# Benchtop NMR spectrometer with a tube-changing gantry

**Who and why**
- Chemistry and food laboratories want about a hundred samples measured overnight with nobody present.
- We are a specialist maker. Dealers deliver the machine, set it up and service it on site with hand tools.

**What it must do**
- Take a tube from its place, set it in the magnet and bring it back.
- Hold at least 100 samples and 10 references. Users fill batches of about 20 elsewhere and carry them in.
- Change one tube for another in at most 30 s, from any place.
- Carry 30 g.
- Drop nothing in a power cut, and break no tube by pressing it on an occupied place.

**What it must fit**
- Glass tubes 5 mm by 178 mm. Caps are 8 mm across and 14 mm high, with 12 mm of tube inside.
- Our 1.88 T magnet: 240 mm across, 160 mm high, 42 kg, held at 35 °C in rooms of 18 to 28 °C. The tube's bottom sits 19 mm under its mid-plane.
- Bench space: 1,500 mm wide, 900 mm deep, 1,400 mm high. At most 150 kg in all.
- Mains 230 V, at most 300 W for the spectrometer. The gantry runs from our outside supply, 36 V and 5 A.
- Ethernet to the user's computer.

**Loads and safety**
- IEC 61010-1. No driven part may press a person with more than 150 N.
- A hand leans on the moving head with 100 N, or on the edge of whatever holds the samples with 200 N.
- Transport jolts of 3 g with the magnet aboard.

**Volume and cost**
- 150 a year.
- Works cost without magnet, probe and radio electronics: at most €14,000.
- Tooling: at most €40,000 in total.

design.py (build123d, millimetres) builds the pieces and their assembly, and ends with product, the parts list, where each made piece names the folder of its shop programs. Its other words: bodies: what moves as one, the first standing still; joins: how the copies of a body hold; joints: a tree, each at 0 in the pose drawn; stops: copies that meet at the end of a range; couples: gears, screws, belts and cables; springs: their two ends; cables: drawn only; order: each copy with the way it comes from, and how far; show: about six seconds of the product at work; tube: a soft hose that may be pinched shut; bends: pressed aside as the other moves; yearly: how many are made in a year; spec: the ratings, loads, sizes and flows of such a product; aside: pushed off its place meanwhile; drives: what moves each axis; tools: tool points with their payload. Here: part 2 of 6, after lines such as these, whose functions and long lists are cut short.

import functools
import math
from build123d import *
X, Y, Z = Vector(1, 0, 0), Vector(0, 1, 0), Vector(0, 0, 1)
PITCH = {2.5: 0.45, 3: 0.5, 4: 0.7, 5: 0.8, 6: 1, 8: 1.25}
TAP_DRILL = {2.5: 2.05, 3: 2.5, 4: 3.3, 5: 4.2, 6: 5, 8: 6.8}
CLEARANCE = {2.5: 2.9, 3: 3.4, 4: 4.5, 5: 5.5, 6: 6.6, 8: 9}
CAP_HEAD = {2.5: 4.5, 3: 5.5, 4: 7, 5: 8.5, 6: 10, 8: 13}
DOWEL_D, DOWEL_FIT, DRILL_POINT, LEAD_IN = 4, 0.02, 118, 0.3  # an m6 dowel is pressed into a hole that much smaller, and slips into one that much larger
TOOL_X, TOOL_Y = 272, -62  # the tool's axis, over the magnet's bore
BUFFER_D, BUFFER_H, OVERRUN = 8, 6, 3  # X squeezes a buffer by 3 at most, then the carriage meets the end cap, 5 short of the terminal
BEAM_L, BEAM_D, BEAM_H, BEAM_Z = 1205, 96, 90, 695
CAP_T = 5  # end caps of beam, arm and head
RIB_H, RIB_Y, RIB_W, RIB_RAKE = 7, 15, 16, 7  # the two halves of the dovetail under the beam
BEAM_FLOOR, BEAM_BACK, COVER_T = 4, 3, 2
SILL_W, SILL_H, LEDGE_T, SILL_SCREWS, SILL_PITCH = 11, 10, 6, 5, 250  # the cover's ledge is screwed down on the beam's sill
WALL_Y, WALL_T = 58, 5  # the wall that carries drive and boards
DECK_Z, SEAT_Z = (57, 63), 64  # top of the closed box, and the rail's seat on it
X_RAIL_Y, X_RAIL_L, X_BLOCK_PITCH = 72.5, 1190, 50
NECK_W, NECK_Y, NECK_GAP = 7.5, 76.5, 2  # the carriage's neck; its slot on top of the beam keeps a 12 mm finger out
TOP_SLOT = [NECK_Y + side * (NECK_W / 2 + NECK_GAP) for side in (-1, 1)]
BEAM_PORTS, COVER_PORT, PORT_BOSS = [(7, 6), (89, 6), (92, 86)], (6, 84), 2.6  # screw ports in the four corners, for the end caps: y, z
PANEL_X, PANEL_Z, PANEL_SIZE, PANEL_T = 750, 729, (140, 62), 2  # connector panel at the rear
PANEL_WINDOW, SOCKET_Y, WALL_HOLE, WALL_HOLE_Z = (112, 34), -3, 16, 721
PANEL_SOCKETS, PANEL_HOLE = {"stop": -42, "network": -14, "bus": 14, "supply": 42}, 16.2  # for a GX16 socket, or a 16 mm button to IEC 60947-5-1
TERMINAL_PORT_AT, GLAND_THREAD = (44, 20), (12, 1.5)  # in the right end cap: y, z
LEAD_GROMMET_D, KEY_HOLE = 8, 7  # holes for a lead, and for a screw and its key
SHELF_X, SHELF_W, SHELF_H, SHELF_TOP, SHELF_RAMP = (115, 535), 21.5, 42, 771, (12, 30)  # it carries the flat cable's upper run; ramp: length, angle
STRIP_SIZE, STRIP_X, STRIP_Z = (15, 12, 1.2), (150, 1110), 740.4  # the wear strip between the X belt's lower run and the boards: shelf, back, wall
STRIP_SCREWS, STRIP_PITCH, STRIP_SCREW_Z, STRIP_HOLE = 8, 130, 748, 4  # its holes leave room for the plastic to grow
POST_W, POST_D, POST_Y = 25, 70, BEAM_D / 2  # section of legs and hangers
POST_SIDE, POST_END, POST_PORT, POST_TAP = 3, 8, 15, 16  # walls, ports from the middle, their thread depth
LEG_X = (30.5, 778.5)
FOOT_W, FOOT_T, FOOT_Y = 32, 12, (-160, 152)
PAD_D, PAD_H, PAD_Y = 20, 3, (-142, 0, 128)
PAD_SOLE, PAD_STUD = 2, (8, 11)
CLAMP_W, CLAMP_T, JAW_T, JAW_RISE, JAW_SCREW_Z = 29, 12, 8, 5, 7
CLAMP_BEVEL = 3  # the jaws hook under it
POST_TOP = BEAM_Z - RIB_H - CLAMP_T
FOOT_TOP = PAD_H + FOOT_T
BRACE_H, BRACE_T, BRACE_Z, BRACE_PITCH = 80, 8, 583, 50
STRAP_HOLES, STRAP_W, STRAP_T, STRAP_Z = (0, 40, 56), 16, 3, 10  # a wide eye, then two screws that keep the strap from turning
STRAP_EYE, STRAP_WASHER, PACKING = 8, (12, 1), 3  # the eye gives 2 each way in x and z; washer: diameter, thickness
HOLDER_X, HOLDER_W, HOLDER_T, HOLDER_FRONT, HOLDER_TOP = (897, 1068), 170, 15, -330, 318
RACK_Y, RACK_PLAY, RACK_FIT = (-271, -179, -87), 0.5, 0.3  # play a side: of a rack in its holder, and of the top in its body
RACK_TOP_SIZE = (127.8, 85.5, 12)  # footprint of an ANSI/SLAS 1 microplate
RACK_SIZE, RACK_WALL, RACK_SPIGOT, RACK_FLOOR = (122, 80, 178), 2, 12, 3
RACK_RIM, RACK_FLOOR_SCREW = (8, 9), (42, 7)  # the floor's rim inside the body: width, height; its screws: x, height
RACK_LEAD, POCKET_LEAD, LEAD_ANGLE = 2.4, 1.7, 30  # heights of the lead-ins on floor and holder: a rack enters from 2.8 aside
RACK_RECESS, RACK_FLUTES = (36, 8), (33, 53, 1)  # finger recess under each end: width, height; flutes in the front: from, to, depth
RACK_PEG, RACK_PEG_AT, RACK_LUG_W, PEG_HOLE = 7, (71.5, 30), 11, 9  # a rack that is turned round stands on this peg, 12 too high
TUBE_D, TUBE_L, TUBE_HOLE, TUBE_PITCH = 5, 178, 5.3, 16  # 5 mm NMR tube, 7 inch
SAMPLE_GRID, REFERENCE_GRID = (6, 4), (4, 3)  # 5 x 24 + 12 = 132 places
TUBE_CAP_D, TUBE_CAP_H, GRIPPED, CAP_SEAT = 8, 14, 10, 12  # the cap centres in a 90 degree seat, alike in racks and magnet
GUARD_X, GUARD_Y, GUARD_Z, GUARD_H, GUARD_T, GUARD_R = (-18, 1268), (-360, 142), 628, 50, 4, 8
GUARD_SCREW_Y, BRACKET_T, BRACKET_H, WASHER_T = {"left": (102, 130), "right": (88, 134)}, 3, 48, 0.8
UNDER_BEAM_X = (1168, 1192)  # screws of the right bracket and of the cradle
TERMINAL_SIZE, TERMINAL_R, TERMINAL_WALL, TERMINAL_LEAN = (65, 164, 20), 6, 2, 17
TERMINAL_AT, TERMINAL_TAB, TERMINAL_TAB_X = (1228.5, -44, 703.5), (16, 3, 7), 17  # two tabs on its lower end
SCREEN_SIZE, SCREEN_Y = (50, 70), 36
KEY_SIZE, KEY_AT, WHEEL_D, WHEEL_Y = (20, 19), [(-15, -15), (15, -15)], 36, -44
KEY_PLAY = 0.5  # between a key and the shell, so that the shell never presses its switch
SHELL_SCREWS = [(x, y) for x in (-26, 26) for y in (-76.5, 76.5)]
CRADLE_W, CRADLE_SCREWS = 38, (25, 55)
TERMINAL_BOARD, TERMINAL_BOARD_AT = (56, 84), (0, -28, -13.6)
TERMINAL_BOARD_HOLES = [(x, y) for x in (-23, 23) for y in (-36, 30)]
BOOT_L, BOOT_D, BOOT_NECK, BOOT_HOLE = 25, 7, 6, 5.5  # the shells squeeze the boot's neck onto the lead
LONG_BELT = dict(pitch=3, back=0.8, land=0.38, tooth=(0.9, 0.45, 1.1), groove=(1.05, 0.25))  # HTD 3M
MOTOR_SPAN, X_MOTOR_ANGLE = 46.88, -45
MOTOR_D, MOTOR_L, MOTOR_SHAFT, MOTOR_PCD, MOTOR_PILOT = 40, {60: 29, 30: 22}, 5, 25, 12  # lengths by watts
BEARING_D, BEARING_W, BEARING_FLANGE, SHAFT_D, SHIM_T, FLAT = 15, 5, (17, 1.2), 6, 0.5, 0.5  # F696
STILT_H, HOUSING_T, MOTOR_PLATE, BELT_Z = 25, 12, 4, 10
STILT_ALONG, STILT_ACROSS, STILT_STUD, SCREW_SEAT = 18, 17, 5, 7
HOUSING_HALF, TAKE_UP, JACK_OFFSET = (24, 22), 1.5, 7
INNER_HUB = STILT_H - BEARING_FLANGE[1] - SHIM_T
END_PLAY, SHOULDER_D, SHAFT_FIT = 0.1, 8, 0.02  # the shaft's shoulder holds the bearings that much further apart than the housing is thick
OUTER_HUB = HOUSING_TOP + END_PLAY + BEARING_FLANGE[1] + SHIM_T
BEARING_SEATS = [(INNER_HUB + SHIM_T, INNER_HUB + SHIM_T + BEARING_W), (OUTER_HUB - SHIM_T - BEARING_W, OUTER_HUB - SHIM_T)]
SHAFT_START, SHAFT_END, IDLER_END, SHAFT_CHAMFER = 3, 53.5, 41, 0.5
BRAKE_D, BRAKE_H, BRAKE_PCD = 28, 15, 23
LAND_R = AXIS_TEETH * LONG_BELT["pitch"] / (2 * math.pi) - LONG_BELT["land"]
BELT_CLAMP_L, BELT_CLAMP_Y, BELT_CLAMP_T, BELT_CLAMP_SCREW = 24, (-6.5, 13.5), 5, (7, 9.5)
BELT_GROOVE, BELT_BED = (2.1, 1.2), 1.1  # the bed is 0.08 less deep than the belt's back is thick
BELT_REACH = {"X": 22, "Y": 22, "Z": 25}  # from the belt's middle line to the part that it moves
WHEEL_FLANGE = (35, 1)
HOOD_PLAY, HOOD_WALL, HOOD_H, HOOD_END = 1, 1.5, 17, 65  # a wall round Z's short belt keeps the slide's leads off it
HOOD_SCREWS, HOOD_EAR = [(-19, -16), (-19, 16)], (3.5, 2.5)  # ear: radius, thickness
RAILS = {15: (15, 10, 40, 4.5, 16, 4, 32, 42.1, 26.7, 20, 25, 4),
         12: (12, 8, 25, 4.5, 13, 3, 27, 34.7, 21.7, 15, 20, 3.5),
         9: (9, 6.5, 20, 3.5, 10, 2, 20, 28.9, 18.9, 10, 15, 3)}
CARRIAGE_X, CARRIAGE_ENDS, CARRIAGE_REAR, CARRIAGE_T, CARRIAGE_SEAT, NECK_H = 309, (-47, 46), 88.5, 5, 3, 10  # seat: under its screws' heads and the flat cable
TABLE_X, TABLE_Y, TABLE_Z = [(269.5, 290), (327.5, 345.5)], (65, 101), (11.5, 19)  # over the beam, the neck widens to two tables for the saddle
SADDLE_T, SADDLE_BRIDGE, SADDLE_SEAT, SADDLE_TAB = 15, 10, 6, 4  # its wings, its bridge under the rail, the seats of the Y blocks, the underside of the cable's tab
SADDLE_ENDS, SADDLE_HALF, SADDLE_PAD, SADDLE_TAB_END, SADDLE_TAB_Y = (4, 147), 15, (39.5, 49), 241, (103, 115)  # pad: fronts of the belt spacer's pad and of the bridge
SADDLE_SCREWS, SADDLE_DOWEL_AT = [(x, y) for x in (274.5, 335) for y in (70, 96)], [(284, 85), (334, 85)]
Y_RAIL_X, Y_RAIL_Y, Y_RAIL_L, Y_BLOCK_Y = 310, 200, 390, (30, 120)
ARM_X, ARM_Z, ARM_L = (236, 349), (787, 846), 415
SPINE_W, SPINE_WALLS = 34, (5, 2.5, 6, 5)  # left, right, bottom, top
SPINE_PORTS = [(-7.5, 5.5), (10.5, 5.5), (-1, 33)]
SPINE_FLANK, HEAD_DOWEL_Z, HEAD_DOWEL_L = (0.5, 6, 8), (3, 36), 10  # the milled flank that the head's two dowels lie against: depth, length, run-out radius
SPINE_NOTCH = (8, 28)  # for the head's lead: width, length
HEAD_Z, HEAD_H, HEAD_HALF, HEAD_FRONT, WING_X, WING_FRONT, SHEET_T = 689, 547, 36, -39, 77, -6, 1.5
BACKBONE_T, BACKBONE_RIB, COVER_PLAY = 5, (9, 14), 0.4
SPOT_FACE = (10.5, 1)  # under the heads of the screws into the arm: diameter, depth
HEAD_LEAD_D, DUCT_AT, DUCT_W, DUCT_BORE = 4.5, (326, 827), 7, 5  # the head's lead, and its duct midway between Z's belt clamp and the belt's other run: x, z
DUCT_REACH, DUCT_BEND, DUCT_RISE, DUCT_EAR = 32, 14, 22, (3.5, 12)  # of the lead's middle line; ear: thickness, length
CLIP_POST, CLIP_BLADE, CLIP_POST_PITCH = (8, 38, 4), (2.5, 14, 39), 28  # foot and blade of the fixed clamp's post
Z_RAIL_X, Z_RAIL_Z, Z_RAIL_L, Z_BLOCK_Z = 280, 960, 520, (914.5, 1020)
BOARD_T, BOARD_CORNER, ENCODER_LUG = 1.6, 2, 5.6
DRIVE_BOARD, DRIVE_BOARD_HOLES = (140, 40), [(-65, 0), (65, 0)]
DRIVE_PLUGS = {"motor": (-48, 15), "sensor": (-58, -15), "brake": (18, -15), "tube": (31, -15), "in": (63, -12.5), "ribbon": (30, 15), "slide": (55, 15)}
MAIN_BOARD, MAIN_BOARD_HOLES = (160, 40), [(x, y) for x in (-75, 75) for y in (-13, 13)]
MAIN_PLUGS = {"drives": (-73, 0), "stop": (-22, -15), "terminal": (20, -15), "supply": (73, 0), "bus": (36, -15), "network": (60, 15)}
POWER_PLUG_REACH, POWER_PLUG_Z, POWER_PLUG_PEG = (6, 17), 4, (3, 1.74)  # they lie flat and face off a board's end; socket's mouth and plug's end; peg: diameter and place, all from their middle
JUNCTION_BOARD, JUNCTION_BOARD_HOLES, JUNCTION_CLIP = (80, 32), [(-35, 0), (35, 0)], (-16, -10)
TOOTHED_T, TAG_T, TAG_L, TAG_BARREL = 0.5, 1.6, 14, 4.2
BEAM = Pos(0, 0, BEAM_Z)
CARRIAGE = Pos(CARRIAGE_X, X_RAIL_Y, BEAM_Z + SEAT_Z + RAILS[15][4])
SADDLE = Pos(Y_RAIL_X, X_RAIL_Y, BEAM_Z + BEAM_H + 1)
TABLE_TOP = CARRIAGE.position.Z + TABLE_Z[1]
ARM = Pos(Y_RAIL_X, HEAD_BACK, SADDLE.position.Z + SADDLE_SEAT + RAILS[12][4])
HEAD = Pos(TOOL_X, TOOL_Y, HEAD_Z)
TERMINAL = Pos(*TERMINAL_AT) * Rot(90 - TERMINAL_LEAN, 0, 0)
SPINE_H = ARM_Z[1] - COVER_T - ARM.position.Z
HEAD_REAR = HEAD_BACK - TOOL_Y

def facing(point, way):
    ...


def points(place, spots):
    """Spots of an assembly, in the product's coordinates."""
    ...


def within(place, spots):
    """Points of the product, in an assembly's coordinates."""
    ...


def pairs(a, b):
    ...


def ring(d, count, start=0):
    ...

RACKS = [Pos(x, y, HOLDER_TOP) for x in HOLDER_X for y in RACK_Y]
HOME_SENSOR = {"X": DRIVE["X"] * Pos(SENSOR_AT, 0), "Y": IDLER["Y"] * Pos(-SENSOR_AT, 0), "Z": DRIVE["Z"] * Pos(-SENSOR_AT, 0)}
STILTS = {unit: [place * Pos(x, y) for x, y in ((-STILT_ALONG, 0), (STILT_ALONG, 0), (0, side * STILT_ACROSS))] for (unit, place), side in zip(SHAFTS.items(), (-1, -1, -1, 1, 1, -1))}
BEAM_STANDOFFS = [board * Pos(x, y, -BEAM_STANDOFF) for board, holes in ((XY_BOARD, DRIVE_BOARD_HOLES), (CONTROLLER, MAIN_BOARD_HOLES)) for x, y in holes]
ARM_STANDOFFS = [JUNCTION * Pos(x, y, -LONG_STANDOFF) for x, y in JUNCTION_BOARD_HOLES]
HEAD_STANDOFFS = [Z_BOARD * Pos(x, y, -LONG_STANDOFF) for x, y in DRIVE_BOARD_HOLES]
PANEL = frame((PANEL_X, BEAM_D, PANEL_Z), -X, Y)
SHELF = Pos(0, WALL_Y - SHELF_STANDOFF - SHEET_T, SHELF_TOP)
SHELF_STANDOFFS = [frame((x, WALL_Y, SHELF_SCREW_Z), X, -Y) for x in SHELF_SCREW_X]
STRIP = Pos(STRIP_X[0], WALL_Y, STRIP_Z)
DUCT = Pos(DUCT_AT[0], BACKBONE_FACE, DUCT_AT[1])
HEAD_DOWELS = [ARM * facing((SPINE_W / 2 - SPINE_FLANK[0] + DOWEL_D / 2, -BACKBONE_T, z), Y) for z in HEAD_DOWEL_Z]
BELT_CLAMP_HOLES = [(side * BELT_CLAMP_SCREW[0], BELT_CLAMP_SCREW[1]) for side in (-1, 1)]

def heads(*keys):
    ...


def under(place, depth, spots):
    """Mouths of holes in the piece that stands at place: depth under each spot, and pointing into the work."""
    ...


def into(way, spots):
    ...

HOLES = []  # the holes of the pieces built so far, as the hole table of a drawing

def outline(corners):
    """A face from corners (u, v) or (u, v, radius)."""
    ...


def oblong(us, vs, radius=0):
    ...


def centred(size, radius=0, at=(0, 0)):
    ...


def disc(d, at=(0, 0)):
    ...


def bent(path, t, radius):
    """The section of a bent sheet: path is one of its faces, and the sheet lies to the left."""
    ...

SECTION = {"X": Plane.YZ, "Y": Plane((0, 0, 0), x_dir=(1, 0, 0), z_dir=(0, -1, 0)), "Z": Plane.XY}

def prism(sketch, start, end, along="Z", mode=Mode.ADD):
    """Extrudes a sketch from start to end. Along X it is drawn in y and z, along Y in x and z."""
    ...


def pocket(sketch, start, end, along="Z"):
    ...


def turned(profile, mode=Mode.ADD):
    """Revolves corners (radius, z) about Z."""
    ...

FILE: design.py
def drill(mouths, d, depth, through=True, **more):
    """Holes of depth at full diameter. more: tap, tap_depth, pitch (if fine), sink (countersink), bore and bore_depth (counterbore), ream."""
    wall = [(d / 2, 0), (d / 2, depth)]
    if "tap" in more:
        r, deep = more["tap"] / 2, more["tap_depth"]
        wall = [(r, 0), (r, deep)] + [(d / 2, deep), (d / 2, depth)] * (deep < depth)
    if "sink" in more:
        wall = [(more["sink"] / 2, 0), (wall[0][0], more["sink"] / 2 - wall[0][0])] + wall[1:]
    if "bore" in more:
        wall = [(more["bore"] / 2, 0), (more["bore"] / 2, more["bore_depth"]), (wall[0][0], more["bore_depth"])] + wall[1:]
    tip = depth + (0 if through else d / 2 / math.tan(math.radians(DRILL_POINT / 2)))
    cutter = Solid.revolve(Plane.XZ * outline([(0, 0), *wall, (0, tip)]), 360, Axis.Z)
    add([facing(at, way) * cutter for at, way in mouths], mode=Mode.SUBTRACT)
    HOLES.extend(dict(at=at, way=way, d=d, depth=depth, through=through, **more) for at, way in mouths)


def tap_through(mouths, size, wall):
    drill(mouths, TAP_DRILL[size], wall, tap=size, tap_depth=wall)


def tap_blind(mouths, size, depth):
    drill(mouths, TAP_DRILL[size], round(depth + 3 * PITCH[size], 1), False, tap=size, tap_depth=depth)


def tap_port(mouths, size, depth):
    """Threads the screw port of an extrusion."""
    drill(mouths, TAP_DRILL[size], depth + 3 * PITCH[size], tap=size, tap_depth=depth, port=True)


def clear(mouths, size, wall):
    drill(mouths, CLEARANCE[size], wall)


def countersink(mouths, size, wall):
    drill(mouths, CLEARANCE[size], wall, sink=round(2.24 * size + 0.05, 1))


def counterbore(mouths, size, wall, depth):
    drill(mouths, CLEARANCE[size], wall, bore=CAP_HEAD[size] + (0.5 if size < 4 else 1), bore_depth=depth)


def ream(mouths, d, depth, through=True):
    drill(mouths, d, depth, through, ream=True, sink=d + 2 * LEAD_IN)


# ======== Stand ========
def post_section():
    with BuildSketch() as section:
        add(centred((POST_W, POST_D), 2))
        add(centred((POST_W - 2 * POST_SIDE, POST_D - 2 * POST_END), 2), mode=Mode.SUBTRACT)
        with Locations((0, -POST_PORT), (0, POST_PORT)):
            Rectangle(POST_W, POST_SIDE)
            Circle(6)
            Circle(TAP_DRILL[6] / 2, mode=Mode.SUBTRACT)
    return section.sketch


def post_threads(length):
    for z, way in ((0, Z), (length, -Z)):
        tap_port(into(way, [(0, side * POST_PORT, z) for side in (-1, 1)]), 6, POST_TAP)


def make_leg():
    """Both ends are milled square, as are the hangers'."""
    place = Pos(LEG_X[0], POST_Y, FOOT_TOP)
    with BuildPart() as leg:
        prism(post_section(), 0, POST_TOP - FOOT_TOP)
        post_threads(POST_TOP - FOOT_TOP)
        tap_through(under(place, BRACE_T, heads("brace")[:2]), 6, POST_END)
        tap_through(under(place, BRACKET_T, heads("left bracket")) + under(place, TOOTHED_T, heads("bond")[:1]), 4, POST_END)
    return leg.part


def make_hanger():
    with BuildPart() as hanger:
        prism(post_section(), 0, POST_TOP - HOLDER_TOP)
        post_threads(POST_TOP - HOLDER_TOP)
    return hanger.part


def make_foot():
    place = Pos(LEG_X[0], 0, PAD_H)
    with BuildPart() as foot:
        prism(oblong((-FOOT_W / 2, FOOT_W / 2), FOOT_Y, 4), 0, FOOT_T)
        countersink(under(place, 0, heads("feet")[:2]), 6, FOOT_T)
        tap_through(into(Z, [(0, y, 0) for y in PAD_Y]), PAD_STUD[0], FOOT_T)
        tap_blind(into(-Y, [(0, FOOT_Y[1], STRAP_Z - PAD_H)]), 4, 14)
    return foot.part


BRACE_L = LEG_X[1] - LEG_X[0] + POST_W


def make_brace():
    with BuildPart() as brace:
        prism(centred((BRACE_L, BRACE_H)), 0, BRACE_T)
        clear(into(-Z, [(x, y, BRACE_T) for x, y in pairs((LEG_X[1] - LEG_X[0]) / 2, BRACE_PITCH / 2)]), 6, BRACE_T)
    return brace.part


def make_strap():
    with BuildPart() as strap:
        prism(oblong((-STRAP_W / 2, STRAP_HOLES[-1] + STRAP_W / 2), (-STRAP_W / 2, STRAP_W / 2), 3), 0, STRAP_T)
        pocket(disc(STRAP_EYE), 0, STRAP_T)
        clear(into(Z, [(x, 0, 0) for x in STRAP_HOLES[1:]]), 4, STRAP_T)
    return strap.part


def clamp_section():
    half = POST_Y - RIB_Y
    side = [(half - CLAMP_BEVEL, 0), (half, CLAMP_BEVEL), (half, CLAMP_T)]
    return outline(side + [(-y, z) for y, z in side[::-1]])


def make_clamp_plate():
    with BuildPart() as plate:
        prism(clamp_section(), -CLAMP_W / 2, CLAMP_W / 2, "X")
        countersink(into(-Z, [(0, side * POST_PORT, CLAMP_T) for side in (-1, 1)]), 6, CLAMP_T)
        for side in (-1, 1):
            tap_blind(into(-side * Y, [(0, side * (POST_Y - RIB_Y), JAW_SCREW_Z)]), 5, 9.5)
    return plate.part


def jaw_section():
    """A 90 degree vee: one flank bears on the beam's dovetail, the other under the clamp plate, and the screw draws across the gap between them.
    200 N on a holder's front lifts a jaw with 0.9 kN, which asks 1.8 kN of its screw's 4.4 kN of preload."""
    rake, gap, lift = RIB_RAKE / RIB_H, 0.5, 0.3
    return outline([(-JAW_T, lift, 1), (CLAMP_BEVEL - lift, lift, 0.3), (-gap, CLAMP_BEVEL + gap), (-gap, CLAMP_T - gap / rake),
                    (JAW_RISE * rake, CLAMP_T + JAW_RISE, 0.4), (-JAW_T, CLAMP_T + JAW_RISE, 1)])


def make_clamp_jaw():
    with BuildPart() as jaw:
        prism(jaw_section(), -CLAMP_W / 2, CLAMP_W / 2, "X")
        counterbore(into(Y, [(0, -JAW_T, JAW_SCREW_Z)]), 5, JAW_T, JAW_T / 2)
    return jaw.part


RACK_POCKETS = [centred((RACK_SIZE[0] + 2 * RACK_PLAY, RACK_SIZE[1] + 2 * RACK_PLAY), 3, (0, y)) for y in RACK_Y]


def make_holder():
    with BuildPart() as holder:
        prism(oblong((-HOLDER_W / 2, HOLDER_W / 2), (HOLDER_FRONT, POST_Y + POST_D / 2), 2), -HOLDER_T, 0)
        for opening in RACK_POCKETS:
            pocket(opening, -HOLDER_T, 0)
        rims = [edge for wire in holder.faces().sort_by(Axis.Z)[-1].inner_wires() for edge in wire.edges()]
        chamfer(rims, POCKET_LEAD * math.tan(math.radians(LEAD_ANGLE)), POCKET_LEAD, reference=holder.faces().sort_by(Axis.Z)[-1])
        pocket(centred((100, 84), 10, (0, 20)), -HOLDER_T, 0)  # lightening
        drill(into(-Z, [(RACK_PEG_AT[0], y + RACK_PEG_AT[1], 0) for y in RACK_Y]), PEG_HOLE, HOLDER_T, sink=PEG_HOLE + 2)
        countersink(under(Pos(HOLDER_X[0], 0, HOLDER_TOP), 0, heads("holders")[:4]), 6, HOLDER_T)
    return holder.part


RACK_INSIDE = (RACK_SIZE[0] - 2 * RACK_WALL, RACK_SIZE[1] - 2 * RACK_WALL)
RACK_PLUG = (RACK_INSIDE[0] - 2 * RACK_FIT, RACK_INSIDE[1] - 2 * RACK_FIT)
RACK_SCREWS, RACK_FLOOR_SCREWS = heads("rack 1 left", "rack 1 right"), heads("rack 1 front", "rack 1 rear")
RACK_RECESSES = [centred((20, RACK_RECESS[0]), 4, (side * (RACK_PLUG[0] / 2 + 10), 0)) for side in (-1, 1)]
RACK_TRAY = centred((RACK_PLUG[0] - 2 * RACK_RIM[0], RACK_PLUG[1] - 2 * RACK_RIM[0]), 8.5)


def rack_section():
    with BuildSketch() as section:
        add(centred(RACK_SIZE, 3))
        add(centred(RACK_INSIDE, 3 - RACK_WALL), mode=Mode.SUBTRACT)
    return section.sketch


def make_rack_body():
    with BuildPart() as body:
        prism(rack_section(), RACK_FLOOR - RACK_SIZE[2], 0)
        countersink(under(RACKS[0], 0, RACK_SCREWS + RACK_FLOOR_SCREWS), 2.5, RACK_WALL)
    return body.part


def rack_places(grid):
    return [((i - (grid[0] - 1) / 2) * TUBE_PITCH, (j - (grid[1] - 1) / 2) * TUBE_PITCH) for i in range(grid[0]) for j in range(grid[1])]


def rack_top_outline():
    x, y, (near, far, depth), (peg_x, peg_y), half = RACK_TOP_SIZE[0] / 2, RACK_TOP_SIZE[1] / 2, RACK_FLUTES, RACK_PEG_AT, RACK_LUG_W / 2
    flute = [(near, -y, 1), (near + 2, depth - y, 4), (far - 2, depth - y, 4), (far, -y, 1)]
    lug = [(x, peg_y - half, 4), (peg_x + half, peg_y - half, half), (peg_x + half, peg_y + half, half), (x, peg_y + half, 4)]
    return outline([(-x, -y, 3.2), *[(-u, *rest) for u, *rest in flute[::-1]], *flute, (x, -y, 3.2), *lug, (x, y, 3.2), (-x, y, 3.2)])


def rack_top(grid):
    """The tubes hang in it by their caps."""
    with BuildPart() as top:
        prism(rack_top_outline(), 0, RACK_TOP_SIZE[2])
        prism(centred(RACK_PLUG, 2), -RACK_SPIGOT, 0)
        prism(disc(RACK_PEG, RACK_PEG_AT), -RACK_SPIGOT, 0)
        for recess in RACK_RECESSES:
            pocket(recess, 0, RACK_RECESS[1])
        drill(into(-Z, [(x, y, RACK_TOP_SIZE[2]) for x, y in rack_places(grid)]), TUBE_HOLE, RACK_TOP_SIZE[2] + RACK_SPIGOT, sink=CAP_SEAT)
        tap_blind(under(RACKS[0], RACK_WALL + RACK_FIT, RACK_SCREWS), 2.5, 7)
    return top.part


def make_sample_rack_top():
    return rack_top(SAMPLE_GRID)


def make_reference_rack_top():
    return rack_top(REFERENCE_GRID)


def make_rack_floor():
    """A tray that catches a broken tube; its bevel leads the rack into the holder."""
    with BuildPart() as floor:
        prism(centred(RACK_SIZE, 3), 0, RACK_FLOOR)
        underside = floor.faces().sort_by(Axis.Z)[0]
        chamfer(underside.edges(), RACK_LEAD * math.tan(math.radians(LEAD_ANGLE)), RACK_LEAD, reference=underside)
        prism(centred(RACK_PLUG, 2) - RACK_TRAY, RACK_FLOOR, RACK_FLOOR + RACK_RIM[1])
        tap_through(under(RACKS[0] * Pos(0, 0, -RACK_SIZE[2]), RACK_WALL + RACK_FIT, RACK_FLOOR_SCREWS), 2.5, RACK_RIM[0] + 0.1)
    return floor.part


# ======== Guard and terminal ========
GUARD = Pos(sum(GUARD_X) / 2, GUARD_Y[0], GUARD_Z)
LEFT_BRACKET = Pos(GUARD_X[0] + GUARD_T, POST_Y + POST_D / 2, GUARD_Z)
RIGHT_BRACKET = Pos(GUARD_X[1] - GUARD_T, GUARD_Y[1], BEAM_Z - RIB_H)
CRADLE = Pos(TERMINAL_AT[0], 0, BEAM_Z - RIB_H - BRACKET_T)


def make_guard():
    half, depth = (GUARD_X[1] - GUARD_X[0]) / 2, GUARD_Y[1] - GUARD_Y[0]
    with BuildPart() as guard:
        prism(bent([(-half, depth), (-half, 0), (half, 0), (half, depth)], GUARD_T, GUARD_R), 0, GUARD_H)
        drill(under(GUARD, WASHER_T, heads("guard left", "guard right")), 5, GUARD_T)
    return guard.part


def make_left_bracket():
    reach = LEG_X[0] + POST_W / 2 - LEFT_BRACKET.position.X
    with BuildPart() as bracket:
        prism(bent([(0, GUARD_Y[1] - LEFT_BRACKET.position.Y), (0, 0), (reach, 0)], BRACKET_T, BRACKET_T), 0, BRACKET_H)
        clear(under(LEFT_BRACKET, 0, heads("left bracket")) + under(LEFT_BRACKET, WASHER_T + GUARD_T, heads("guard left")), 4, BRACKET_T)
    return bracket.part


def make_right_bracket():
    reach, drop = RIGHT_BRACKET.position.X - UNDER_BEAM_X[0] + 9, RIGHT_BRACKET.position.Z - GUARD_Z
    with BuildPart() as bracket:
        prism(bent([(0, -drop), (0, 0), (-reach, 0)], BRACKET_T, BRACKET_T), -80, 0, "Y")
        prism(outline([(1, 0), (-25, 0), (-reach, -56, 5), (-reach, -80, 3), (-40, -80, 5), (-20, -62, 8), (1, -62)]), -drop, 0, mode=Mode.INTERSECT)
        clear(under(RIGHT_BRACKET, 0, heads("right bracket")) + under(RIGHT_BRACKET, WASHER_T + GUARD_T, heads("guard right")), 4, BRACKET_T)
    return bracket.part


def make_cradle():
    low, high = within(CRADLE, points(TERMINAL, [(0, y, -TERMINAL_SIZE[2]) for y in (0, CRADLE_SCREWS[1] + 10)]))
    heel, left, half = low.Y - low.Z * math.tan(math.radians(TERMINAL_LEAN)), UNDER_BEAM_X[0] - 9 - TERMINAL_AT[0], CRADLE_W / 2
    with BuildPart() as cradle:
        prism(bent([(high.Y, high.Z), (heel, 0), (RIB_Y + 20, 0)], BRACKET_T, BRACKET_T), left, half, "X")
        prism(outline([(half, heel - 1), (half, RIB_Y + 20, 4), (left, RIB_Y + 20, 4), (left, RIB_Y - 2, 4), (-half, RIB_Y - 2, 4), (-half, heel - 1)]), 0, high.Z + 1, mode=Mode.INTERSECT)
        clear(under(CRADLE, 0, heads("cradle")), 4, BRACKET_T)
        clear(under(CRADLE, 0, heads("terminal")), 3, BRACKET_T)
    return cradle.part


SPLIT = -TERMINAL_SIZE[2] / 2
TERMINAL_INSIDE = (TERMINAL_SIZE[0] - 2 * TERMINAL_WALL, TERMINAL_SIZE[1] - 2 * TERMINAL_WALL)


def make_terminal_front():
    with BuildPart() as shell:
        prism(centred(TERMINAL_SIZE, TERMINAL_R), SPLIT, 0)
        fillet(shell.edges().group_by(Axis.Z)[-1], 1.5)
        for side in (-1, 1):
            prism(centred((TERMINAL_TAB[0], 2 * TERMINAL_TAB[1]), 2.5, (side * TERMINAL_TAB_X, -TERMINAL_SIZE[1] / 2)), SPLIT, SPLIT + TERMINAL_TAB[2])
        pocket(centred(TERMINAL_INSIDE, TERMINAL_R - TERMINAL_WALL), SPLIT, -TERMINAL_WALL)
        for spot in SHELL_SCREWS:
            prism(disc(6, spot), SPLIT, -TERMINAL_WALL)
            pocket(disc(1.7, spot), SPLIT, -TERMINAL_WALL)
        pocket(centred(SCREEN_SIZE, 1, (0, SCREEN_Y)), -TERMINAL_WALL, 0)
        for spot in KEY_AT:
            pocket(centred((KEY_SIZE[0] + 2 * KEY_PLAY, KEY_SIZE[1] + 2 * KEY_PLAY), 4 + KEY_PLAY, spot), -TERMINAL_WALL, 0)
        pocket(disc(WHEEL_D + 1, (0, WHEEL_Y)), -TERMINAL_WALL, 0)
        pocket(disc(BOOT_HOLE, (0, SPLIT)), -TERMINAL_SIZE[1] / 2, -TERMINAL_INSIDE[1] / 2, "Y")
    return shell.part


def make_terminal_back():
    back, floor = -TERMINAL_SIZE[2], TERMINAL_WALL - TERMINAL_SIZE[2]
    with BuildPart() as shell:
        prism(centred(TERMINAL_SIZE, TERMINAL_R), back, SPLIT)
        fillet(shell.edges().group_by(Axis.Z)[0], 1.5)
        pocket(centred(TERMINAL_INSIDE, TERMINAL_R - TERMINAL_WALL), floor, SPLIT)
        for side in (-1, 1):  # lips that locate the front shell
            prism(centred((2.4, 120), at=(side * (TERMINAL_INSIDE[0] / 2 - 0.3), 0)), floor, SPLIT)
            prism(centred((1.2, 120), at=(side * (TERMINAL_INSIDE[0] / 2 - 0.9), 0)), SPLIT, SPLIT + 2)
        for spot in SHELL_SCREWS:
            prism(disc(8, spot), floor, SPLIT)
            pocket(disc(2.6, spot), back, SPLIT)
            pocket(disc(4.8, spot), back, SPLIT - 3)
        for x, y in TERMINAL_BOARD_HOLES:
            prism(disc(5.5, (x, y + TERMINAL_BOARD_AT[1])), floor, TERMINAL_BOARD_AT[2])
            pocket(disc(1.7, (x, y + TERMINAL_BOARD_AT[1])), back + 0.9, TERMINAL_BOARD_AT[2])
        for y in CRADLE_SCREWS:
            prism(disc(7, (0, y)), floor, SPLIT - 1)
            pocket(disc(2.3, (0, y)), back, SPLIT - 1)
        pocket(disc(BOOT_HOLE, (0, SPLIT)), -TERMINAL_SIZE[1] / 2, -TERMINAL_INSIDE[1] / 2, "Y")
    return shell.part


BOARD_FACE, SWITCH_H, BUTTON_D = TERMINAL_BOARD_AT[2] + BOARD_T, 5, 3.5


def make_key():
    """It is bonded on its switch's button, and touches the shell nowhere."""
    flange, button = -TERMINAL_WALL - KEY_PLAY, BOARD_FACE + SWITCH_H
    with BuildPart() as key:
        prism(centred(KEY_SIZE, 4), flange, 1.5)
        fillet(key.edges().group_by(Axis.Z)[-1], 1)
        pocket(disc(2, (0, 1.8)), -KEY_SIZE[0], KEY_SIZE[0], "X")
        prism(centred((KEY_SIZE[0] + 3, KEY_SIZE[1] + 3), 5.5), flange - 1.2, flange)
        prism(disc(6), button - 0.9, flange)
        pocket(disc(BUTTON_D + 0.3), button - 0.9, button)
    return key.part


def flatted(d, flat):
    """A shaft's section with its flat toward +x."""
    return (disc(d) - Pos(d / 2 - flat, 0) * oblong((0, d), (-d, d))).faces()[0]


def make_wheel():
    with BuildPart() as wheel:
        turned([(0, -6), (5, -6), (5, -1.5), (WHEEL_D / 2, -1.5), (WHEEL_D / 2, 2.5, 1.2), (0, 2.5)])
        pocket(flatted(6.3, 1.5), -6, 0.5)  # bonded on a 6 mm encoder shaft, 4.5 across its flat
    return wheel.part


def board(size, *holes):
    """holes: places and their diameter."""
    with BuildPart() as bare:
        prism(centred(size, BOARD_CORNER), 0, BOARD_T)
        for spots, d in holes:
            with Locations(*spots):
                Hole(d / 2)
    return bare.part


def make_terminal_board():
    lugs = [(0, WHEEL_Y - TERMINAL_BOARD_AT[1] + side * ENCODER_LUG) for side in (-1, 1)]
    return board(TERMINAL_BOARD, (TERMINAL_BOARD_HOLES, 2.7), (lugs, 2.2))


def plug_pegs(*plugs):
    d, outward = POWER_PLUG_PEG
    return [(x + math.copysign(outward, x), y) for x, y in plugs], d


def make_drive_board():
    return board(DRIVE_BOARD, (DRIVE_BOARD_HOLES, 3.2), plug_pegs(DRIVE_PLUGS["in"]))


def make_junction_board():
    return board(JUNCTION_BOARD, (JUNCTION_BOARD_HOLES, 3.2))


def make_main_board():
    return board(MAIN_BOARD, (MAIN_BOARD_HOLES, 3.2), plug_pegs(MAIN_PLUGS["drives"], MAIN_PLUGS["supply"]))


# ======== Beam ========
def beam_section(stock=0):
    """A closed box under the rail, an open bay in front of it, a dovetail below. stock: left on the rail's seat and shoulder."""
    back, toe, shoulder = BEAM_D - BEAM_BACK, RIB_Y + RIB_RAKE, X_RAIL_Y + RAILS[15][0] / 2
    rib = [(toe, 0), (RIB_Y, -RIB_H, 0.4), (RIB_Y + RIB_W, -RIB_H, 1), (RIB_Y + RIB_W, 0, 1)]
    boss_y, boss_z = (middle - PORT_BOSS for middle in BEAM_PORTS[2])
    with BuildSketch() as section:
        add(outline([(COVER_T, 0), *rib, *[(BEAM_D - y, *rest) for y, *rest in rib[::-1]], (BEAM_D, 0, 1), (BEAM_D, BEAM_H, 1),
                     (TOP_SLOT[1], BEAM_H, 0.5), (TOP_SLOT[1], BEAM_H - COVER_T, 0.5), (boss_y, BEAM_H - COVER_T, 1), (boss_y, boss_z, PORT_BOSS), (back, boss_z, 0.8), (back, DECK_Z[1], 1),
                     (shoulder + 3, DECK_Z[1], 0.5), (shoulder + 3, SEAT_Z + 2.5, 0.5), (shoulder - stock, SEAT_Z + 2.5), (shoulder - stock, SEAT_Z + stock),
                     (shoulder - 16, SEAT_Z + stock), (shoulder - 16, DECK_Z[1]), (WALL_Y, DECK_Z[1], 0.5), (WALL_Y, BEAM_FLOOR, 1),
                     (SILL_W, BEAM_FLOOR, 1), (SILL_W, SILL_H, 0.5), (COVER_T, SILL_H, 0.5)]))
        add(outline([(WALL_Y + WALL_T, BEAM_FLOOR, 1), (85, BEAM_FLOOR, 1), (85, 10, 2), (back, 10, 1), (back, DECK_Z[0], 1),
                     (WALL_Y + WALL_T, DECK_Z[0], 1)]), mode=Mode.SUBTRACT)
        with Locations(*BEAM_PORTS):
            Circle(TAP_DRILL[3] / 2, mode=Mode.SUBTRACT)
    return section.sketch


BEAM_WINDOW = centred(PANEL_WINDOW, 5, (PANEL_X, PANEL_Z - BEAM_Z + SOCKET_Y))


def make_beam():
    wall = [*STILTS["X drive"], *STILTS["X idler"], HOME_SENSOR["X"]]
    high = lambda place: place.position.Z > BEAM_Z + DECK_Z[0] - 3
    with BuildPart() as beam:
        prism(beam_section(), CAP_T, BEAM_L - CAP_T, "X")
        pocket(BEAM_WINDOW, BEAM_D - BEAM_BACK, BEAM_D, "Y")
        tap_through(under(BEAM, RAILS[15][1] - RAILS[15][3], heads("x rail")), 3, SEAT_Z - DECK_Z[0])
        tap_blind(under(BEAM, 0, [place for place in wall if high(place)]), 3, 7)
        tap_through(under(BEAM, 0, [place for place in wall if not high(place)] + BEAM_STANDOFFS + SHELF_STANDOFFS), 3, WALL_T)
        tap_through(under(BEAM, STRIP_SIZE[2], heads("strip")), 3, WALL_T)
        countersink(under(BEAM, 0, heads("sill")), 3, SILL_H)
        drill(into(Y, [(PANEL_X, WALL_Y, WALL_HOLE_Z - BEAM_Z)]), WALL_HOLE, WALL_T)
        drill(into(Z, [(head.position.X, head.position.Y, 0) for head in heads("X belt")]), KEY_HOLE, BEAM_FLOOR)  # the belt's clamp is undone through these
        tap_through(under(BEAM, PANEL_T, heads("panel")), 3, BEAM_BACK)
        tap_through(under(BEAM, BRACKET_T, heads("right bracket", "cradle")), 4, RIB_H + BEAM_FLOOR)
        tap_port(under(BEAM, CAP_T, heads("left cap")[:3] + heads("right cap")[:3]), 3, 9)
    return beam.part


def beam_cover_section():
    lip, top = TOP_SLOT[0], BEAM_H - COVER_T
    with BuildSketch() as section:
        add(outline([(0, 0, 0.5), (COVER_T, 0), (COVER_T, SILL_H), (SILL_W, SILL_H, 0.5), (SILL_W, SILL_H + LEDGE_T, 1), (COVER_T, SILL_H + LEDGE_T, 1),
                     (COVER_T, 80.5, 1), (9.5, 80.5, 2), (9.5, top, 1), (lip, top, 0.5), (lip, BEAM_H, 0.5), (0, BEAM_H, 1)]))
        with Locations(COVER_PORT):
            Circle(TAP_DRILL[3] / 2, mode=Mode.SUBTRACT)
    return section.sketch


def make_beam_cover():
    """With the left cap off it slides 10 to the left, clear of the terminal, and then comes forward."""
    with BuildPart() as cover:
        prism(beam_cover_section(), CAP_T, BEAM_L - CAP_T, "X")
        tap_port(under(BEAM, CAP_T, heads("left cap")[3:] + heads("right cap")[3:]), 3, 9)
        tap_through(under(BEAM, SILL_H, heads("sill")), 3, LEDGE_T)
    return cover.part


def make_cable_shelf():
    """The flat cable lies on it, and never spans more than 280; its ends are turned down, so that no edge rubs."""
    (left, right), (ramp, angle), t = SHELF_X, SHELF_RAMP, SHEET_T
    reach, drop = ramp * math.cos(math.radians(angle)), ramp * math.sin(math.radians(angle))
    with BuildPart() as shelf:
        prism(bent([(SHELF_W, 0), (0, 0), (0, -SHELF_H)], t, t), left + 2 * t, right - 2 * t, "X")
        prism(bent([(right + reach, -drop), (right, 0), (left, 0), (left - reach, -drop)], t, t), 2 * t + 0.5, SHELF_W, "Y")
        clear(under(SHELF, 0, heads("shelf")), 3, t)
    return shelf.part


def wear_strip_section():
    shelf, back, t = STRIP_SIZE
    return outline([(0, 0, 0.5), (0, back, 0.4), (-t, back, 0.4), (-t, t, 0.6), (-shelf, t, 0.4), (-shelf, 0, 0.4)])


def make_wear_strip():
    """The belt's lower run lies 1 above it, and sags 0.8 at its set tension; at peak force, or when it flaps, its back slides on the strip. The grade is PE-UHMW"""
    with BuildPart() as strip:
        prism(wear_strip_section(), 0, STRIP_X[1] - STRIP_X[0], "X")
        drill(under(STRIP, 0, heads("strip")), STRIP_HOLE, STRIP_SIZE[2])
    return strip.part


RIGHT_CAP = BEAM * Pos(BEAM_L - CAP_T, 0)


def make_left_cap():
    with BuildPart() as cap:
        prism(oblong((0, BEAM_D), (0, BEAM_H), 1), 0, CAP_T, "X")
        countersink(under(BEAM, 0, heads("left cap")), 3, CAP_T)
    return cap.part


def make_right_cap():
    size, pitch = GLAND_THREAD
    with BuildPart() as cap:
        prism(oblong((0, BEAM_D), (0, BEAM_H), 1), 0, CAP_T, "X")
        drill(into(-X, [(CAP_T, *TERMINAL_PORT_AT)]), size - pitch, CAP_T, tap=size, tap_depth=CAP_T, pitch=pitch)  # EN 60423, for the cable gland
        countersink(under(RIGHT_CAP, 0, heads("right cap")), 3, CAP_T)
        countersink(under(RIGHT_CAP, 0, heads("X jack")), 4, CAP_T)
    return cap.part


JACK_CUT = (15, 17)  # keystone RJ45 coupler


def make_connector_panel():
    with BuildPart() as panel:
        prism(centred(PANEL_SIZE, 3), 0, PANEL_T)
        for name, x in PANEL_SOCKETS.items():
            pocket(centred(JACK_CUT, at=(x, SOCKET_Y)) if name == "network" else disc(PANEL_HOLE, (x, SOCKET_Y)), 0, PANEL_T)
        clear(under(PANEL, 0, heads("panel")), 3, PANEL_T)
    return panel.part


# ======== Belt drives ========
def bearing_seat():
    drill(into(-Z, [(0, 0, HOUSING_T)]), BEARING_D + 0.02, HOUSING_T, ream=True, sink=BEARING_D + 2 * LEAD_IN)  # two F696 bearings slip in, with retaining compound

def drive_housing(corners, angle, stilts, hood=()):
    """The motor slides in slots to tighten the short belt; its four screws lie clear of that belt."""
    with BuildPart() as housing:
        prism(outline(corners), 0, HOUSING_T)
        with Locations(Rot(0, 0, angle) * Pos(MOTOR_SPAN, 0)):
            Cylinder(MOTOR_D / 2 + TAKE_UP + 1, 2 * (HOUSING_T - MOTOR_PLATE), mode=Mode.SUBTRACT)
        with BuildSketch():
            with Locations(Rot(0, 0, angle) * Pos(MOTOR_SPAN, 0)):
                SlotCenterToCenter(2 * TAKE_UP, MOTOR_PILOT + 0.2)
                with Locations(*ring(MOTOR_PCD, 4)):
                    SlotCenterToCenter(2 * TAKE_UP, CLEARANCE[3])
        extrude(amount=HOUSING_T, mode=Mode.SUBTRACT)
        bearing_seat()
        counterbore(into(-Z, [(x, y, HOUSING_T) for x, y in stilts]), 3, HOUSING_T, HOUSING_T - SCREW_SEAT)
        if hood:
            tap_blind(into(-Z, [(x, y, HOUSING_T) for x, y in hood]), 3, 7)
    return housing.part


ALL_STILTS = [(-STILT_ALONG, 0), (STILT_ALONG, 0), (0, -STILT_ACROSS), (0, STILT_ACROSS)]


def make_x_drive_housing():
    half = HOUSING_HALF[0]
    corners = [(-half + 1, 11, 5), (-half + 1, -8, 5), (19, -50, 5), (42, -50, 8), (50, -42, 8), (50, -19, 5), (20, 11, 5)]
    return drive_housing(corners, X_MOTOR_ANGLE, ALL_STILTS[:3])


def make_drive_housing():
    (half, across), end, waist = HOUSING_HALF, MOTOR_SPAN + 18.5, 17
    corners = [(-half, -across, 6), (12, -across, 10), (30, -waist, 10), (end, -waist, 8), (end, waist, 8), (30, waist, 10), (12, across, 10), (-half, across, 6)]
    return drive_housing(corners, 0, ALL_STILTS, HOOD_SCREWS)


def hood_outline(out):
    r, end = WHEEL_FLANGE[0] / 2 + HOOD_PLAY + out, HOOD_END + out
    return outline([(-r, -r, r), (end, -r, 8 + out), (end, r, 8 + out), (-r, r, r)])


def make_belt_hood():
    (x, y), (r, t) = HOOD_SCREWS[1], HOOD_EAR
    with BuildPart() as hood:
        prism(hood_outline(HOOD_WALL), 0, HOOD_H)
        prism(oblong((x - r, -2 * r), (-y - r, y + r), r), 0, t)
        pocket(hood_outline(0), 0, HOOD_H)
        for spot in HOOD_SCREWS:
            pocket(disc(CLEARANCE[3], spot), 0, t)
    return hood.part


def make_idler_housing():
    """A jack screw draws it along its slots to tighten the long belt."""
    with BuildPart() as housing:
        prism(centred((2 * HOUSING_HALF[0], 2 * HOUSING_HALF[1]), 5), 0, HOUSING_T)
        for width, floor in ((CLEARANCE[3], 0), (CAP_HEAD[3] + 0.7, SCREW_SEAT)):
            with BuildSketch(Plane.XY.offset(floor)):
                with Locations(*ALL_STILTS):
                    SlotCenterToCenter(2 * TAKE_UP, width)
            extrude(amount=HOUSING_T, mode=Mode.SUBTRACT)
        bearing_seat()
        tap_blind(into(-Z, [(x, y, HOUSING_T) for x, y in ring(BRAKE_PCD, 2, 135)]), 2.5, 6)
        tap_blind(into(-X, [(HOUSING_HALF[0], JACK_OFFSET, HOUSING_T / 2)]), 4, 11)
    return housing.part


CLIP_GROOVE = (5, 0.75)  # DIN 6799 size 5


def shaft_profile(end, groove=False):
    """It is k5 only under the two bearings, which are pressed by their inner rings up to the shoulder between them."""
    r, c = (SHAFT_D - SHAFT_FIT) / 2, SHAFT_CHAMFER
    seats = [(SHAFT_D / 2, z) for seat in BEARING_SEATS for z in seat]
    middle = [(r, seats[0][1]), *seats[:2], (SHOULDER_D / 2, seats[1][1]), (SHOULDER_D / 2, seats[2][1]), *seats[2:], (r, seats[3][1])]
    notch = [(r, OUTER_HUB), (CLIP_GROOVE[0] / 2, OUTER_HUB), (CLIP_GROOVE[0] / 2, OUTER_HUB + CLIP_GROOVE[1]), (r, OUTER_HUB + CLIP_GROOVE[1])]
    return [(0, SHAFT_START), (r - c, SHAFT_START), (r, SHAFT_START + c), *middle, *notch * groove, (r, end - c), (r - c, end), (0, end)]


SHAFT_FLATS = [(SHAFT_START, INNER_HUB), (OUTER_HUB, SHAFT_END)]


def shaft(profile, flats):
    with BuildPart() as pin:
        turned(profile)
        for start, end in flats:
            pocket(oblong((SHAFT_D / 2 - FLAT, SHAFT_D), (-SHAFT_D, SHAFT_D)), start, end)
    return pin.part


def make_pulley_shaft():
    return shaft(shaft_profile(SHAFT_END), SHAFT_FLATS)


def make_idler_shaft():
    return shaft(shaft_profile(IDLER_END, True), SHAFT_FLATS[:1])


def make_belt_clamp():
    """Its grooves take four teeth of each end of the belt."""
    with BuildPart() as clamp:
        prism(oblong((-BELT_CLAMP_L / 2 - 0.5, BELT_CLAMP_L / 2 + 0.5), BELT_CLAMP_Y, 0.5), -BELT_CLAMP_T, 0)
        with BuildSketch():
            with Locations((0, -1)), GridLocations(LONG_BELT["pitch"], 1, BELT_CLAMP_L // LONG_BELT["pitch"], 1):
                SlotOverall(16, BELT_GROOVE[0], rotation=90)
        extrude(amount=-BELT_GROOVE[1], mode=Mode.SUBTRACT)
        countersink(into(Z, [(x, y, -BELT_CLAMP_T) for x, y in BELT_CLAMP_HOLES]), 3, BELT_CLAMP_T)
    return clamp.part


def belt_spacer(axis):
    """Tapped from both ends: it stays on the part that it moves, and the clamp comes off alone for a new belt."""
    height = BELT_REACH[axis] - LAND_R
    with BuildPart() as spacer:
        prism(oblong((-BELT_CLAMP_L / 2, BELT_CLAMP_L / 2), BELT_CLAMP_Y, 1), 0, height)
        pocket(oblong((-BELT_CLAMP_L, BELT_CLAMP_L), (BELT_CLAMP_Y[0], -BELT_CLAMP_Y[0])), 0, BELT_BED)
        for z, way in ((0, Z), (height, -Z)):
            tap_blind(into(way, [(x, y, z) for x, y in BELT_CLAMP_HOLES]), 3, int(height / 2))
    return spacer.part


def make_belt_spacer():
    return belt_spacer("X")


def make_z_belt_spacer():
    return belt_spacer("Z")


# ======== X carriage and Y arm ========
SADDLE_DOWELS = [facing((x, y, TABLE_TOP), Z) for x, y in SADDLE_DOWEL_AT]
CARRIAGE_FRONT, CARRIAGE_TAB, CARRIAGE_NOSE = WALL_Y - BELT_Z - BELT_CLAMP_Y[1], (25, 14), (44, 56)  # tab for the cable's clip: length, front; the noses' y
CARRIAGE_PLAN = Pos(-CARRIAGE_X, -X_RAIL_Y)
CARRIAGE_LANE = CARRIAGE_PLAN * oblong((CARRIAGE_X + CARRIAGE_ENDS[0] - 10, TABLE_X[0][0]), (0, NECK_Y + NECK_W / 2), 3.2)  # for the flat cable


def make_carriage():
    """A hand on the head at full reach bends the neck with 56 N m, to 155 MPa; the arm's own weight to 46."""
    (left, right), plan, (tab, tip), (near, far) = (CARRIAGE_X + end for end in CARRIAGE_ENDS), CARRIAGE_PLAN, CARRIAGE_TAB, CARRIAGE_NOSE
    nose = lambda x, out: [(x, near - 5, 5.5), (x + out, near, 1), (x + out, far, 1), (x, far + 5, 5.5)]
    neck = (NECK_Y - NECK_W / 2, NECK_Y + NECK_W / 2)
    with BuildPart() as carriage:
        prism(plan * outline([(left, CARRIAGE_REAR, 1), *nose(left, -OVERRUN)[::-1], (left, tip, 2), (left + tab, tip, 2), (left + tab, CARRIAGE_FRONT, 6),
                              (right, CARRIAGE_FRONT, 1), *nose(right, OVERRUN), (right, CARRIAGE_REAR, 1)]), 0, CARRIAGE_T)
        pocket(CARRIAGE_LANE, CARRIAGE_SEAT, CARRIAGE_T)
        prism(plan * oblong((TABLE_X[0][0], right), neck), CARRIAGE_T, NECK_H)
        for ends in TABLE_X:
            prism(plan * oblong(ends, neck), NECK_H, TABLE_Z[0])
            prism(plan * oblong(ends, TABLE_Y, 3), *TABLE_Z)
        counterbore(under(CARRIAGE, CARRIAGE_SEAT - TABLE_Z[1], heads("x runners", "x spacer")), 3, TABLE_Z[1], TABLE_Z[1] - CARRIAGE_SEAT)
        tap_through(under(CARRIAGE, SADDLE_WING, heads("saddle")), 4, TABLE_Z[1] - TABLE_Z[0])
        ream(under(CARRIAGE, 0, SADDLE_DOWELS), DOWEL_D - DOWEL_FIT, TABLE_Z[1] - TABLE_Z[0])
    return carriage.part


SADDLE_WING, SADDLE_PLAN, TABLE_PLAY = SADDLE.position.Z + SADDLE_T - TABLE_TOP, Pos(-Y_RAIL_X, -X_RAIL_Y), 0.5
SADDLE_LEFT, SADDLE_RIGHT, SADDLE_STEP = TABLE_X[0][0] - TABLE_PLAY, TABLE_X[1][1], TABLE_Y[0] + 1.5


def saddle_outline():
    (front, back), (near, far), left, right, pad = SADDLE_ENDS, SADDLE_TAB_Y, Y_RAIL_X - SADDLE_HALF, Y_RAIL_X + SADDLE_HALF, SADDLE_PAD[0]
    return SADDLE_PLAN * outline([(left, front, 2), (right, front, 2), (right, TABLE_Y[0], 2), (SADDLE_RIGHT, TABLE_Y[0], 3), (SADDLE_RIGHT, TABLE_Y[1], 3), (right, TABLE_Y[1], 2),
                                  (right, back, 2), (left, back, 2), (left, far, 6), (SADDLE_TAB_END, far, 2), (SADDLE_TAB_END, near, 2), (SADDLE_LEFT, near, 1), (SADDLE_LEFT, pad, 2), (left, pad, 6)])


def saddle_cuts():
    """Name, outline and floor of what is milled from above, and from below."""
    (front, back), (pad, bridge), left, right, wing = SADDLE_ENDS, SADDLE_PAD, SADDLE_TAB_END - 8, SADDLE_RIGHT + 8, SADDLE_T - SADDLE_WING
    corner = Y_RAIL_X - SADDLE_HALF - 5
    above = [("front seat", outline([(SADDLE_LEFT, front - 8, 6), (SADDLE_LEFT, pad, 6), (corner, pad), (corner, bridge, 6), (right, bridge, 6), (right, front - 8, 6)]), SADDLE_SEAT),
             ("rear seat and tab", oblong((left, right), (TABLE_Y[1], back + 8), 6), SADDLE_SEAT),
             ("bridge and pad", oblong((SADDLE_LEFT - 8, right), (pad - 8, SADDLE_STEP), 6), SADDLE_BRIDGE),
             ("way of the rail", oblong((Y_RAIL_X - 8, Y_RAIL_X + 8), (bridge, TABLE_Y[1] + 8), 6), SADDLE_BRIDGE)]
    below = [("left wing", oblong((SADDLE_LEFT - 8, TABLE_X[0][1] + TABLE_PLAY), (TABLE_Y[0] - TABLE_PLAY, TABLE_Y[1] + TABLE_PLAY), 3.2), wing),
             ("right wing", oblong((TABLE_X[1][0] - TABLE_PLAY, right), (TABLE_Y[0] - 8, TABLE_Y[1] + 8), 3.2), wing),
             ("under the cable's tab", oblong((left, SADDLE_LEFT + 1), (TABLE_Y[1] - 4, SADDLE_TAB_Y[1] + 6), 3.2), SADDLE_TAB)]
    return [[(name, SADDLE_PLAN * face, floor) for name, face, floor in cuts] for cuts in (above, below)]


def make_saddle():
    above, below = saddle_cuts()
    with BuildPart() as saddle:
        prism(saddle_outline(), 0, SADDLE_T)
        for _, face, floor in above:
            pocket(face, floor, SADDLE_T)
        for _, face, floor in below:
            pocket(face, 0, floor)
        counterbore(under(SADDLE, 3 - SADDLE_SEAT, heads("y runners")), 3, SADDLE_SEAT, SADDLE_SEAT - 3)
        counterbore(under(SADDLE, 5 - SADDLE_BRIDGE, heads("y spacer")), 3, SADDLE_BRIDGE, SADDLE_BRIDGE - 5)
        clear(under(SADDLE, 0, heads("saddle")), 4, SADDLE_WING)
        ream(into(Z, within(SADDLE, [place.position for place in SADDLE_DOWELS])), DOWEL_D + DOWEL_FIT, SADDLE_WING)
    return saddle.part


SPINE_CABLE_HOLE, SPINE_NOTCH_Z = (306, 28), DUCT_AT[1] - ARM.position.Z  # y, z


def spine_section(stock=0):
    """stock: left on the rail's seat."""
    half, (left, right, bottom, top) = SPINE_W / 2, SPINE_WALLS
    with BuildSketch() as section:
        add(oblong((-half, half), (0, SPINE_H), 1))
        add(oblong((-7, 7), (-stock, bottom)))
        add(oblong((left - half, half - right), (bottom, SPINE_H - top), 1), mode=Mode.SUBTRACT)
        with Locations(*SPINE_PORTS):
            Circle(4.9)
            Circle(TAP_DRILL[5] / 2, mode=Mode.SUBTRACT)
    return section.sketch


def make_spine():
    """Its front end and the flank beside it are milled in one set-up with the rail's seat: the first sets the head's lean to 0.5 mrad, the second its roll to 0.6."""
    half, (depth, length, run_out), (width, reach) = SPINE_W / 2, SPINE_FLANK, SPINE_NOTCH
    with BuildPart() as spine:
        prism(spine_section(), 0, ARM_L - CAP_T, "Y")
        pocket(oblong((half - depth, half + 3 * run_out), (-2 * run_out, length + run_out), run_out), 0, SPINE_H)
        pocket(centred((2 * reach, width), width / 2, (0, SPINE_NOTCH_Z)), half - SPINE_WALLS[1], half, "X")
        tap_through(under(ARM, RAILS[12][1] - RAILS[12][3], heads("y rail")), 3, SPINE_WALLS[2])
        tap_through(under(ARM, 0, [*STILTS["Y drive"], *STILTS["Y idler"], HOME_SENSOR["Y"], *ARM_STANDOFFS]), 3, SPINE_WALLS[0])
        drill(into(X, [(-SPINE_W / 2, *SPINE_CABLE_HOLE)]), LEAD_GROMMET_D, SPINE_WALLS[0])
        tap_through(under(ARM, COVER_T, heads("arm cover")), 3, SPINE_WALLS[3])
        tap_port(under(ARM, BACKBONE_T - SPOT_FACE[1], heads("backbone")) + under(ARM, CAP_T, heads("arm cap")), 5, 14)
    return spine.part


ARM_SIDES, ARM_LEVELS = [x - Y_RAIL_X for x in ARM_X], [z - ARM.position.Z for z in ARM_Z]


def arm_cover_section():
    (left, right), (low, high) = ARM_SIDES, ARM_LEVELS
    return bent([(right, low), (right, high), (left, high), (left, low), (left + 22, low)], COVER_T, 0.5)


def make_arm_cover():
    with BuildPart() as cover:
        prism(arm_cover_section(), 0, ARM_L - CAP_T, "Y")
        clear(under(ARM, 0, heads("arm cover")), 3, COVER_T)
    return cover.part


ARM_CAP = ARM * Pos(0, ARM_L - CAP_T)


def make_arm_cap():
    with BuildPart() as cap:
        prism(oblong(ARM_SIDES, (ARM_LEVELS[0] - 1, ARM_LEVELS[1]), 2.5), 0, CAP_T, "Y")
        countersink(under(ARM_CAP, 0, heads("arm cap")), 5, CAP_T)
    return cap.part


# ======== Head ========
HEAD_LEFT, HEAD_RIGHT = SHEET_T - HEAD_HALF, WING_X - SHEET_T
HEAD_CAP = HEAD * Pos(0, 0, HEAD_H - CAP_T)


def backbone_section(stock=0):
    """stock: left on the rail's seat."""
    (rib, reach), face, rail = BACKBONE_RIB, HEAD_REAR - BACKBONE_T, Z_RAIL_X - TOOL_X
    seat = [(rail + 5, face), (rail + 5, face - stock), (rail - 5, face - stock), (rail - 5, face)]
    return outline([(HEAD_LEFT, HEAD_REAR, 0.5), (HEAD_RIGHT, HEAD_REAR, 0.5), (HEAD_RIGHT, HEAD_REAR - reach, 0.5), (HEAD_RIGHT - rib, HEAD_REAR - reach, 0.5), (HEAD_RIGHT - rib, face, 0.4),
                    *seat * bool(stock), (HEAD_LEFT + rib, face, 0.4), (HEAD_LEFT + rib, HEAD_REAR - reach, 0.5), (HEAD_LEFT, HEAD_REAR - reach, 0.5)])


def make_backbone():
    """Its dowels' holes are reamed in one set-up with the rail's; it is pushed with them against the spine's flank while its three screws are tightened."""
    with BuildPart() as backbone:
        prism(backbone_section(), CAP_T, HEAD_H - CAP_T)
        tap_through(under(HEAD, RAILS[9][1] - RAILS[9][3], heads("z rail")), 3, BACKBONE_T)
        tap_through(under(HEAD, 0, [*STILTS["Z drive"], *STILTS["Z idler"], HOME_SENSOR["Z"], *HEAD_STANDOFFS]), 3, BACKBONE_T)
        drill(under(HEAD, -SPOT_FACE[1], heads("backbone")), CLEARANCE[5], BACKBONE_T, bore=SPOT_FACE[0], bore_depth=SPOT_FACE[1])
        ream(into(Y, within(HEAD, [dowel.position for dowel in HEAD_DOWELS])), DOWEL_D - DOWEL_FIT, BACKBONE_T)
        countersink(under(HEAD, 0, heads("Y jack")), 4, BACKBONE_T)
        drill(into(Y, within(HEAD, [DUCT.position])), DUCT_W + 0.3, BACKBONE_T)
        tap_through(under(HEAD, DUCT_EAR[0], heads("duct")), 3, BACKBONE_T)
        tap_blind(under(HEAD, CLIP_POST[2], heads("lead post")), 3, 8)
        tap_blind(under(HEAD, CAP_T, heads("head floor", "head cap")), 3, 9)
        tap_through(under(HEAD, SHEET_T, heads("head cover")), 3, BACKBONE_RIB[0])
    return backbone.part


def make_lead_duct():
    """It lines the backbone's hole, and carries the head's lead past the belt clamp's path, 2.6 from clamp and belt, to let it out upward 8.5 in front of the clamp."""
    r, (ear, length), straight = DUCT_W / 2, DUCT_EAR, DUCT_REACH - DUCT_BEND
    front, under_side = -DUCT_REACH - r, -r - 0.5
    with BuildPart() as duct:
        prism(outline([(0, under_side), (front, under_side, DUCT_BEND + r), (front, DUCT_RISE, 0.5), (-ear, DUCT_RISE), (-ear, DUCT_RISE + length, 1), (0, DUCT_RISE + length)]), -r, r, "X")
        prism(disc(DUCT_W), 0, BACKBONE_T, "Y")
        pocket(disc(DUCT_BORE), -straight, BACKBONE_T, "Y")
        revolve(Pos(0, -straight) * (SECTION["Y"] * disc(DUCT_BORE)), Axis((0, -straight, DUCT_BEND), -X), 90, mode=Mode.SUBTRACT)
        pocket(disc(DUCT_BORE, (0, -DUCT_REACH)), DUCT_BEND, DUCT_RISE)
        pocket(disc(CLEARANCE[3], (0, DUCT_RISE + length / 2)), -ear, 0, "Y")
    return duct.part


BLADE_FACE = CLIP_POST[0] / 2 - CLIP_BLADE[0] - 0.5


def make_lead_post():
    """It stands on the backbone's rib, and carries the fixed clamp of the slide's leads."""
    t, width, height = CLIP_BLADE
    with BuildPart() as post:
        prism(centred(CLIP_POST, 1), 0, CLIP_POST[2])
        prism(oblong((BLADE_FACE, BLADE_FACE + t), (-width / 2, width / 2), 0.5), CLIP_POST[2], height)
        prism(outline([(-CLIP_POST[0] / 2, CLIP_POST[2]), (BLADE_FACE, CLIP_POST[2]), (BLADE_FACE, height / 2)]), -width / 2, width / 2, "Y")
        for side in (-1, 1):
            pocket(disc(CLEARANCE[3], (0, side * CLIP_POST_PITCH / 2)), 0, CLIP_POST[2])
    return post.part
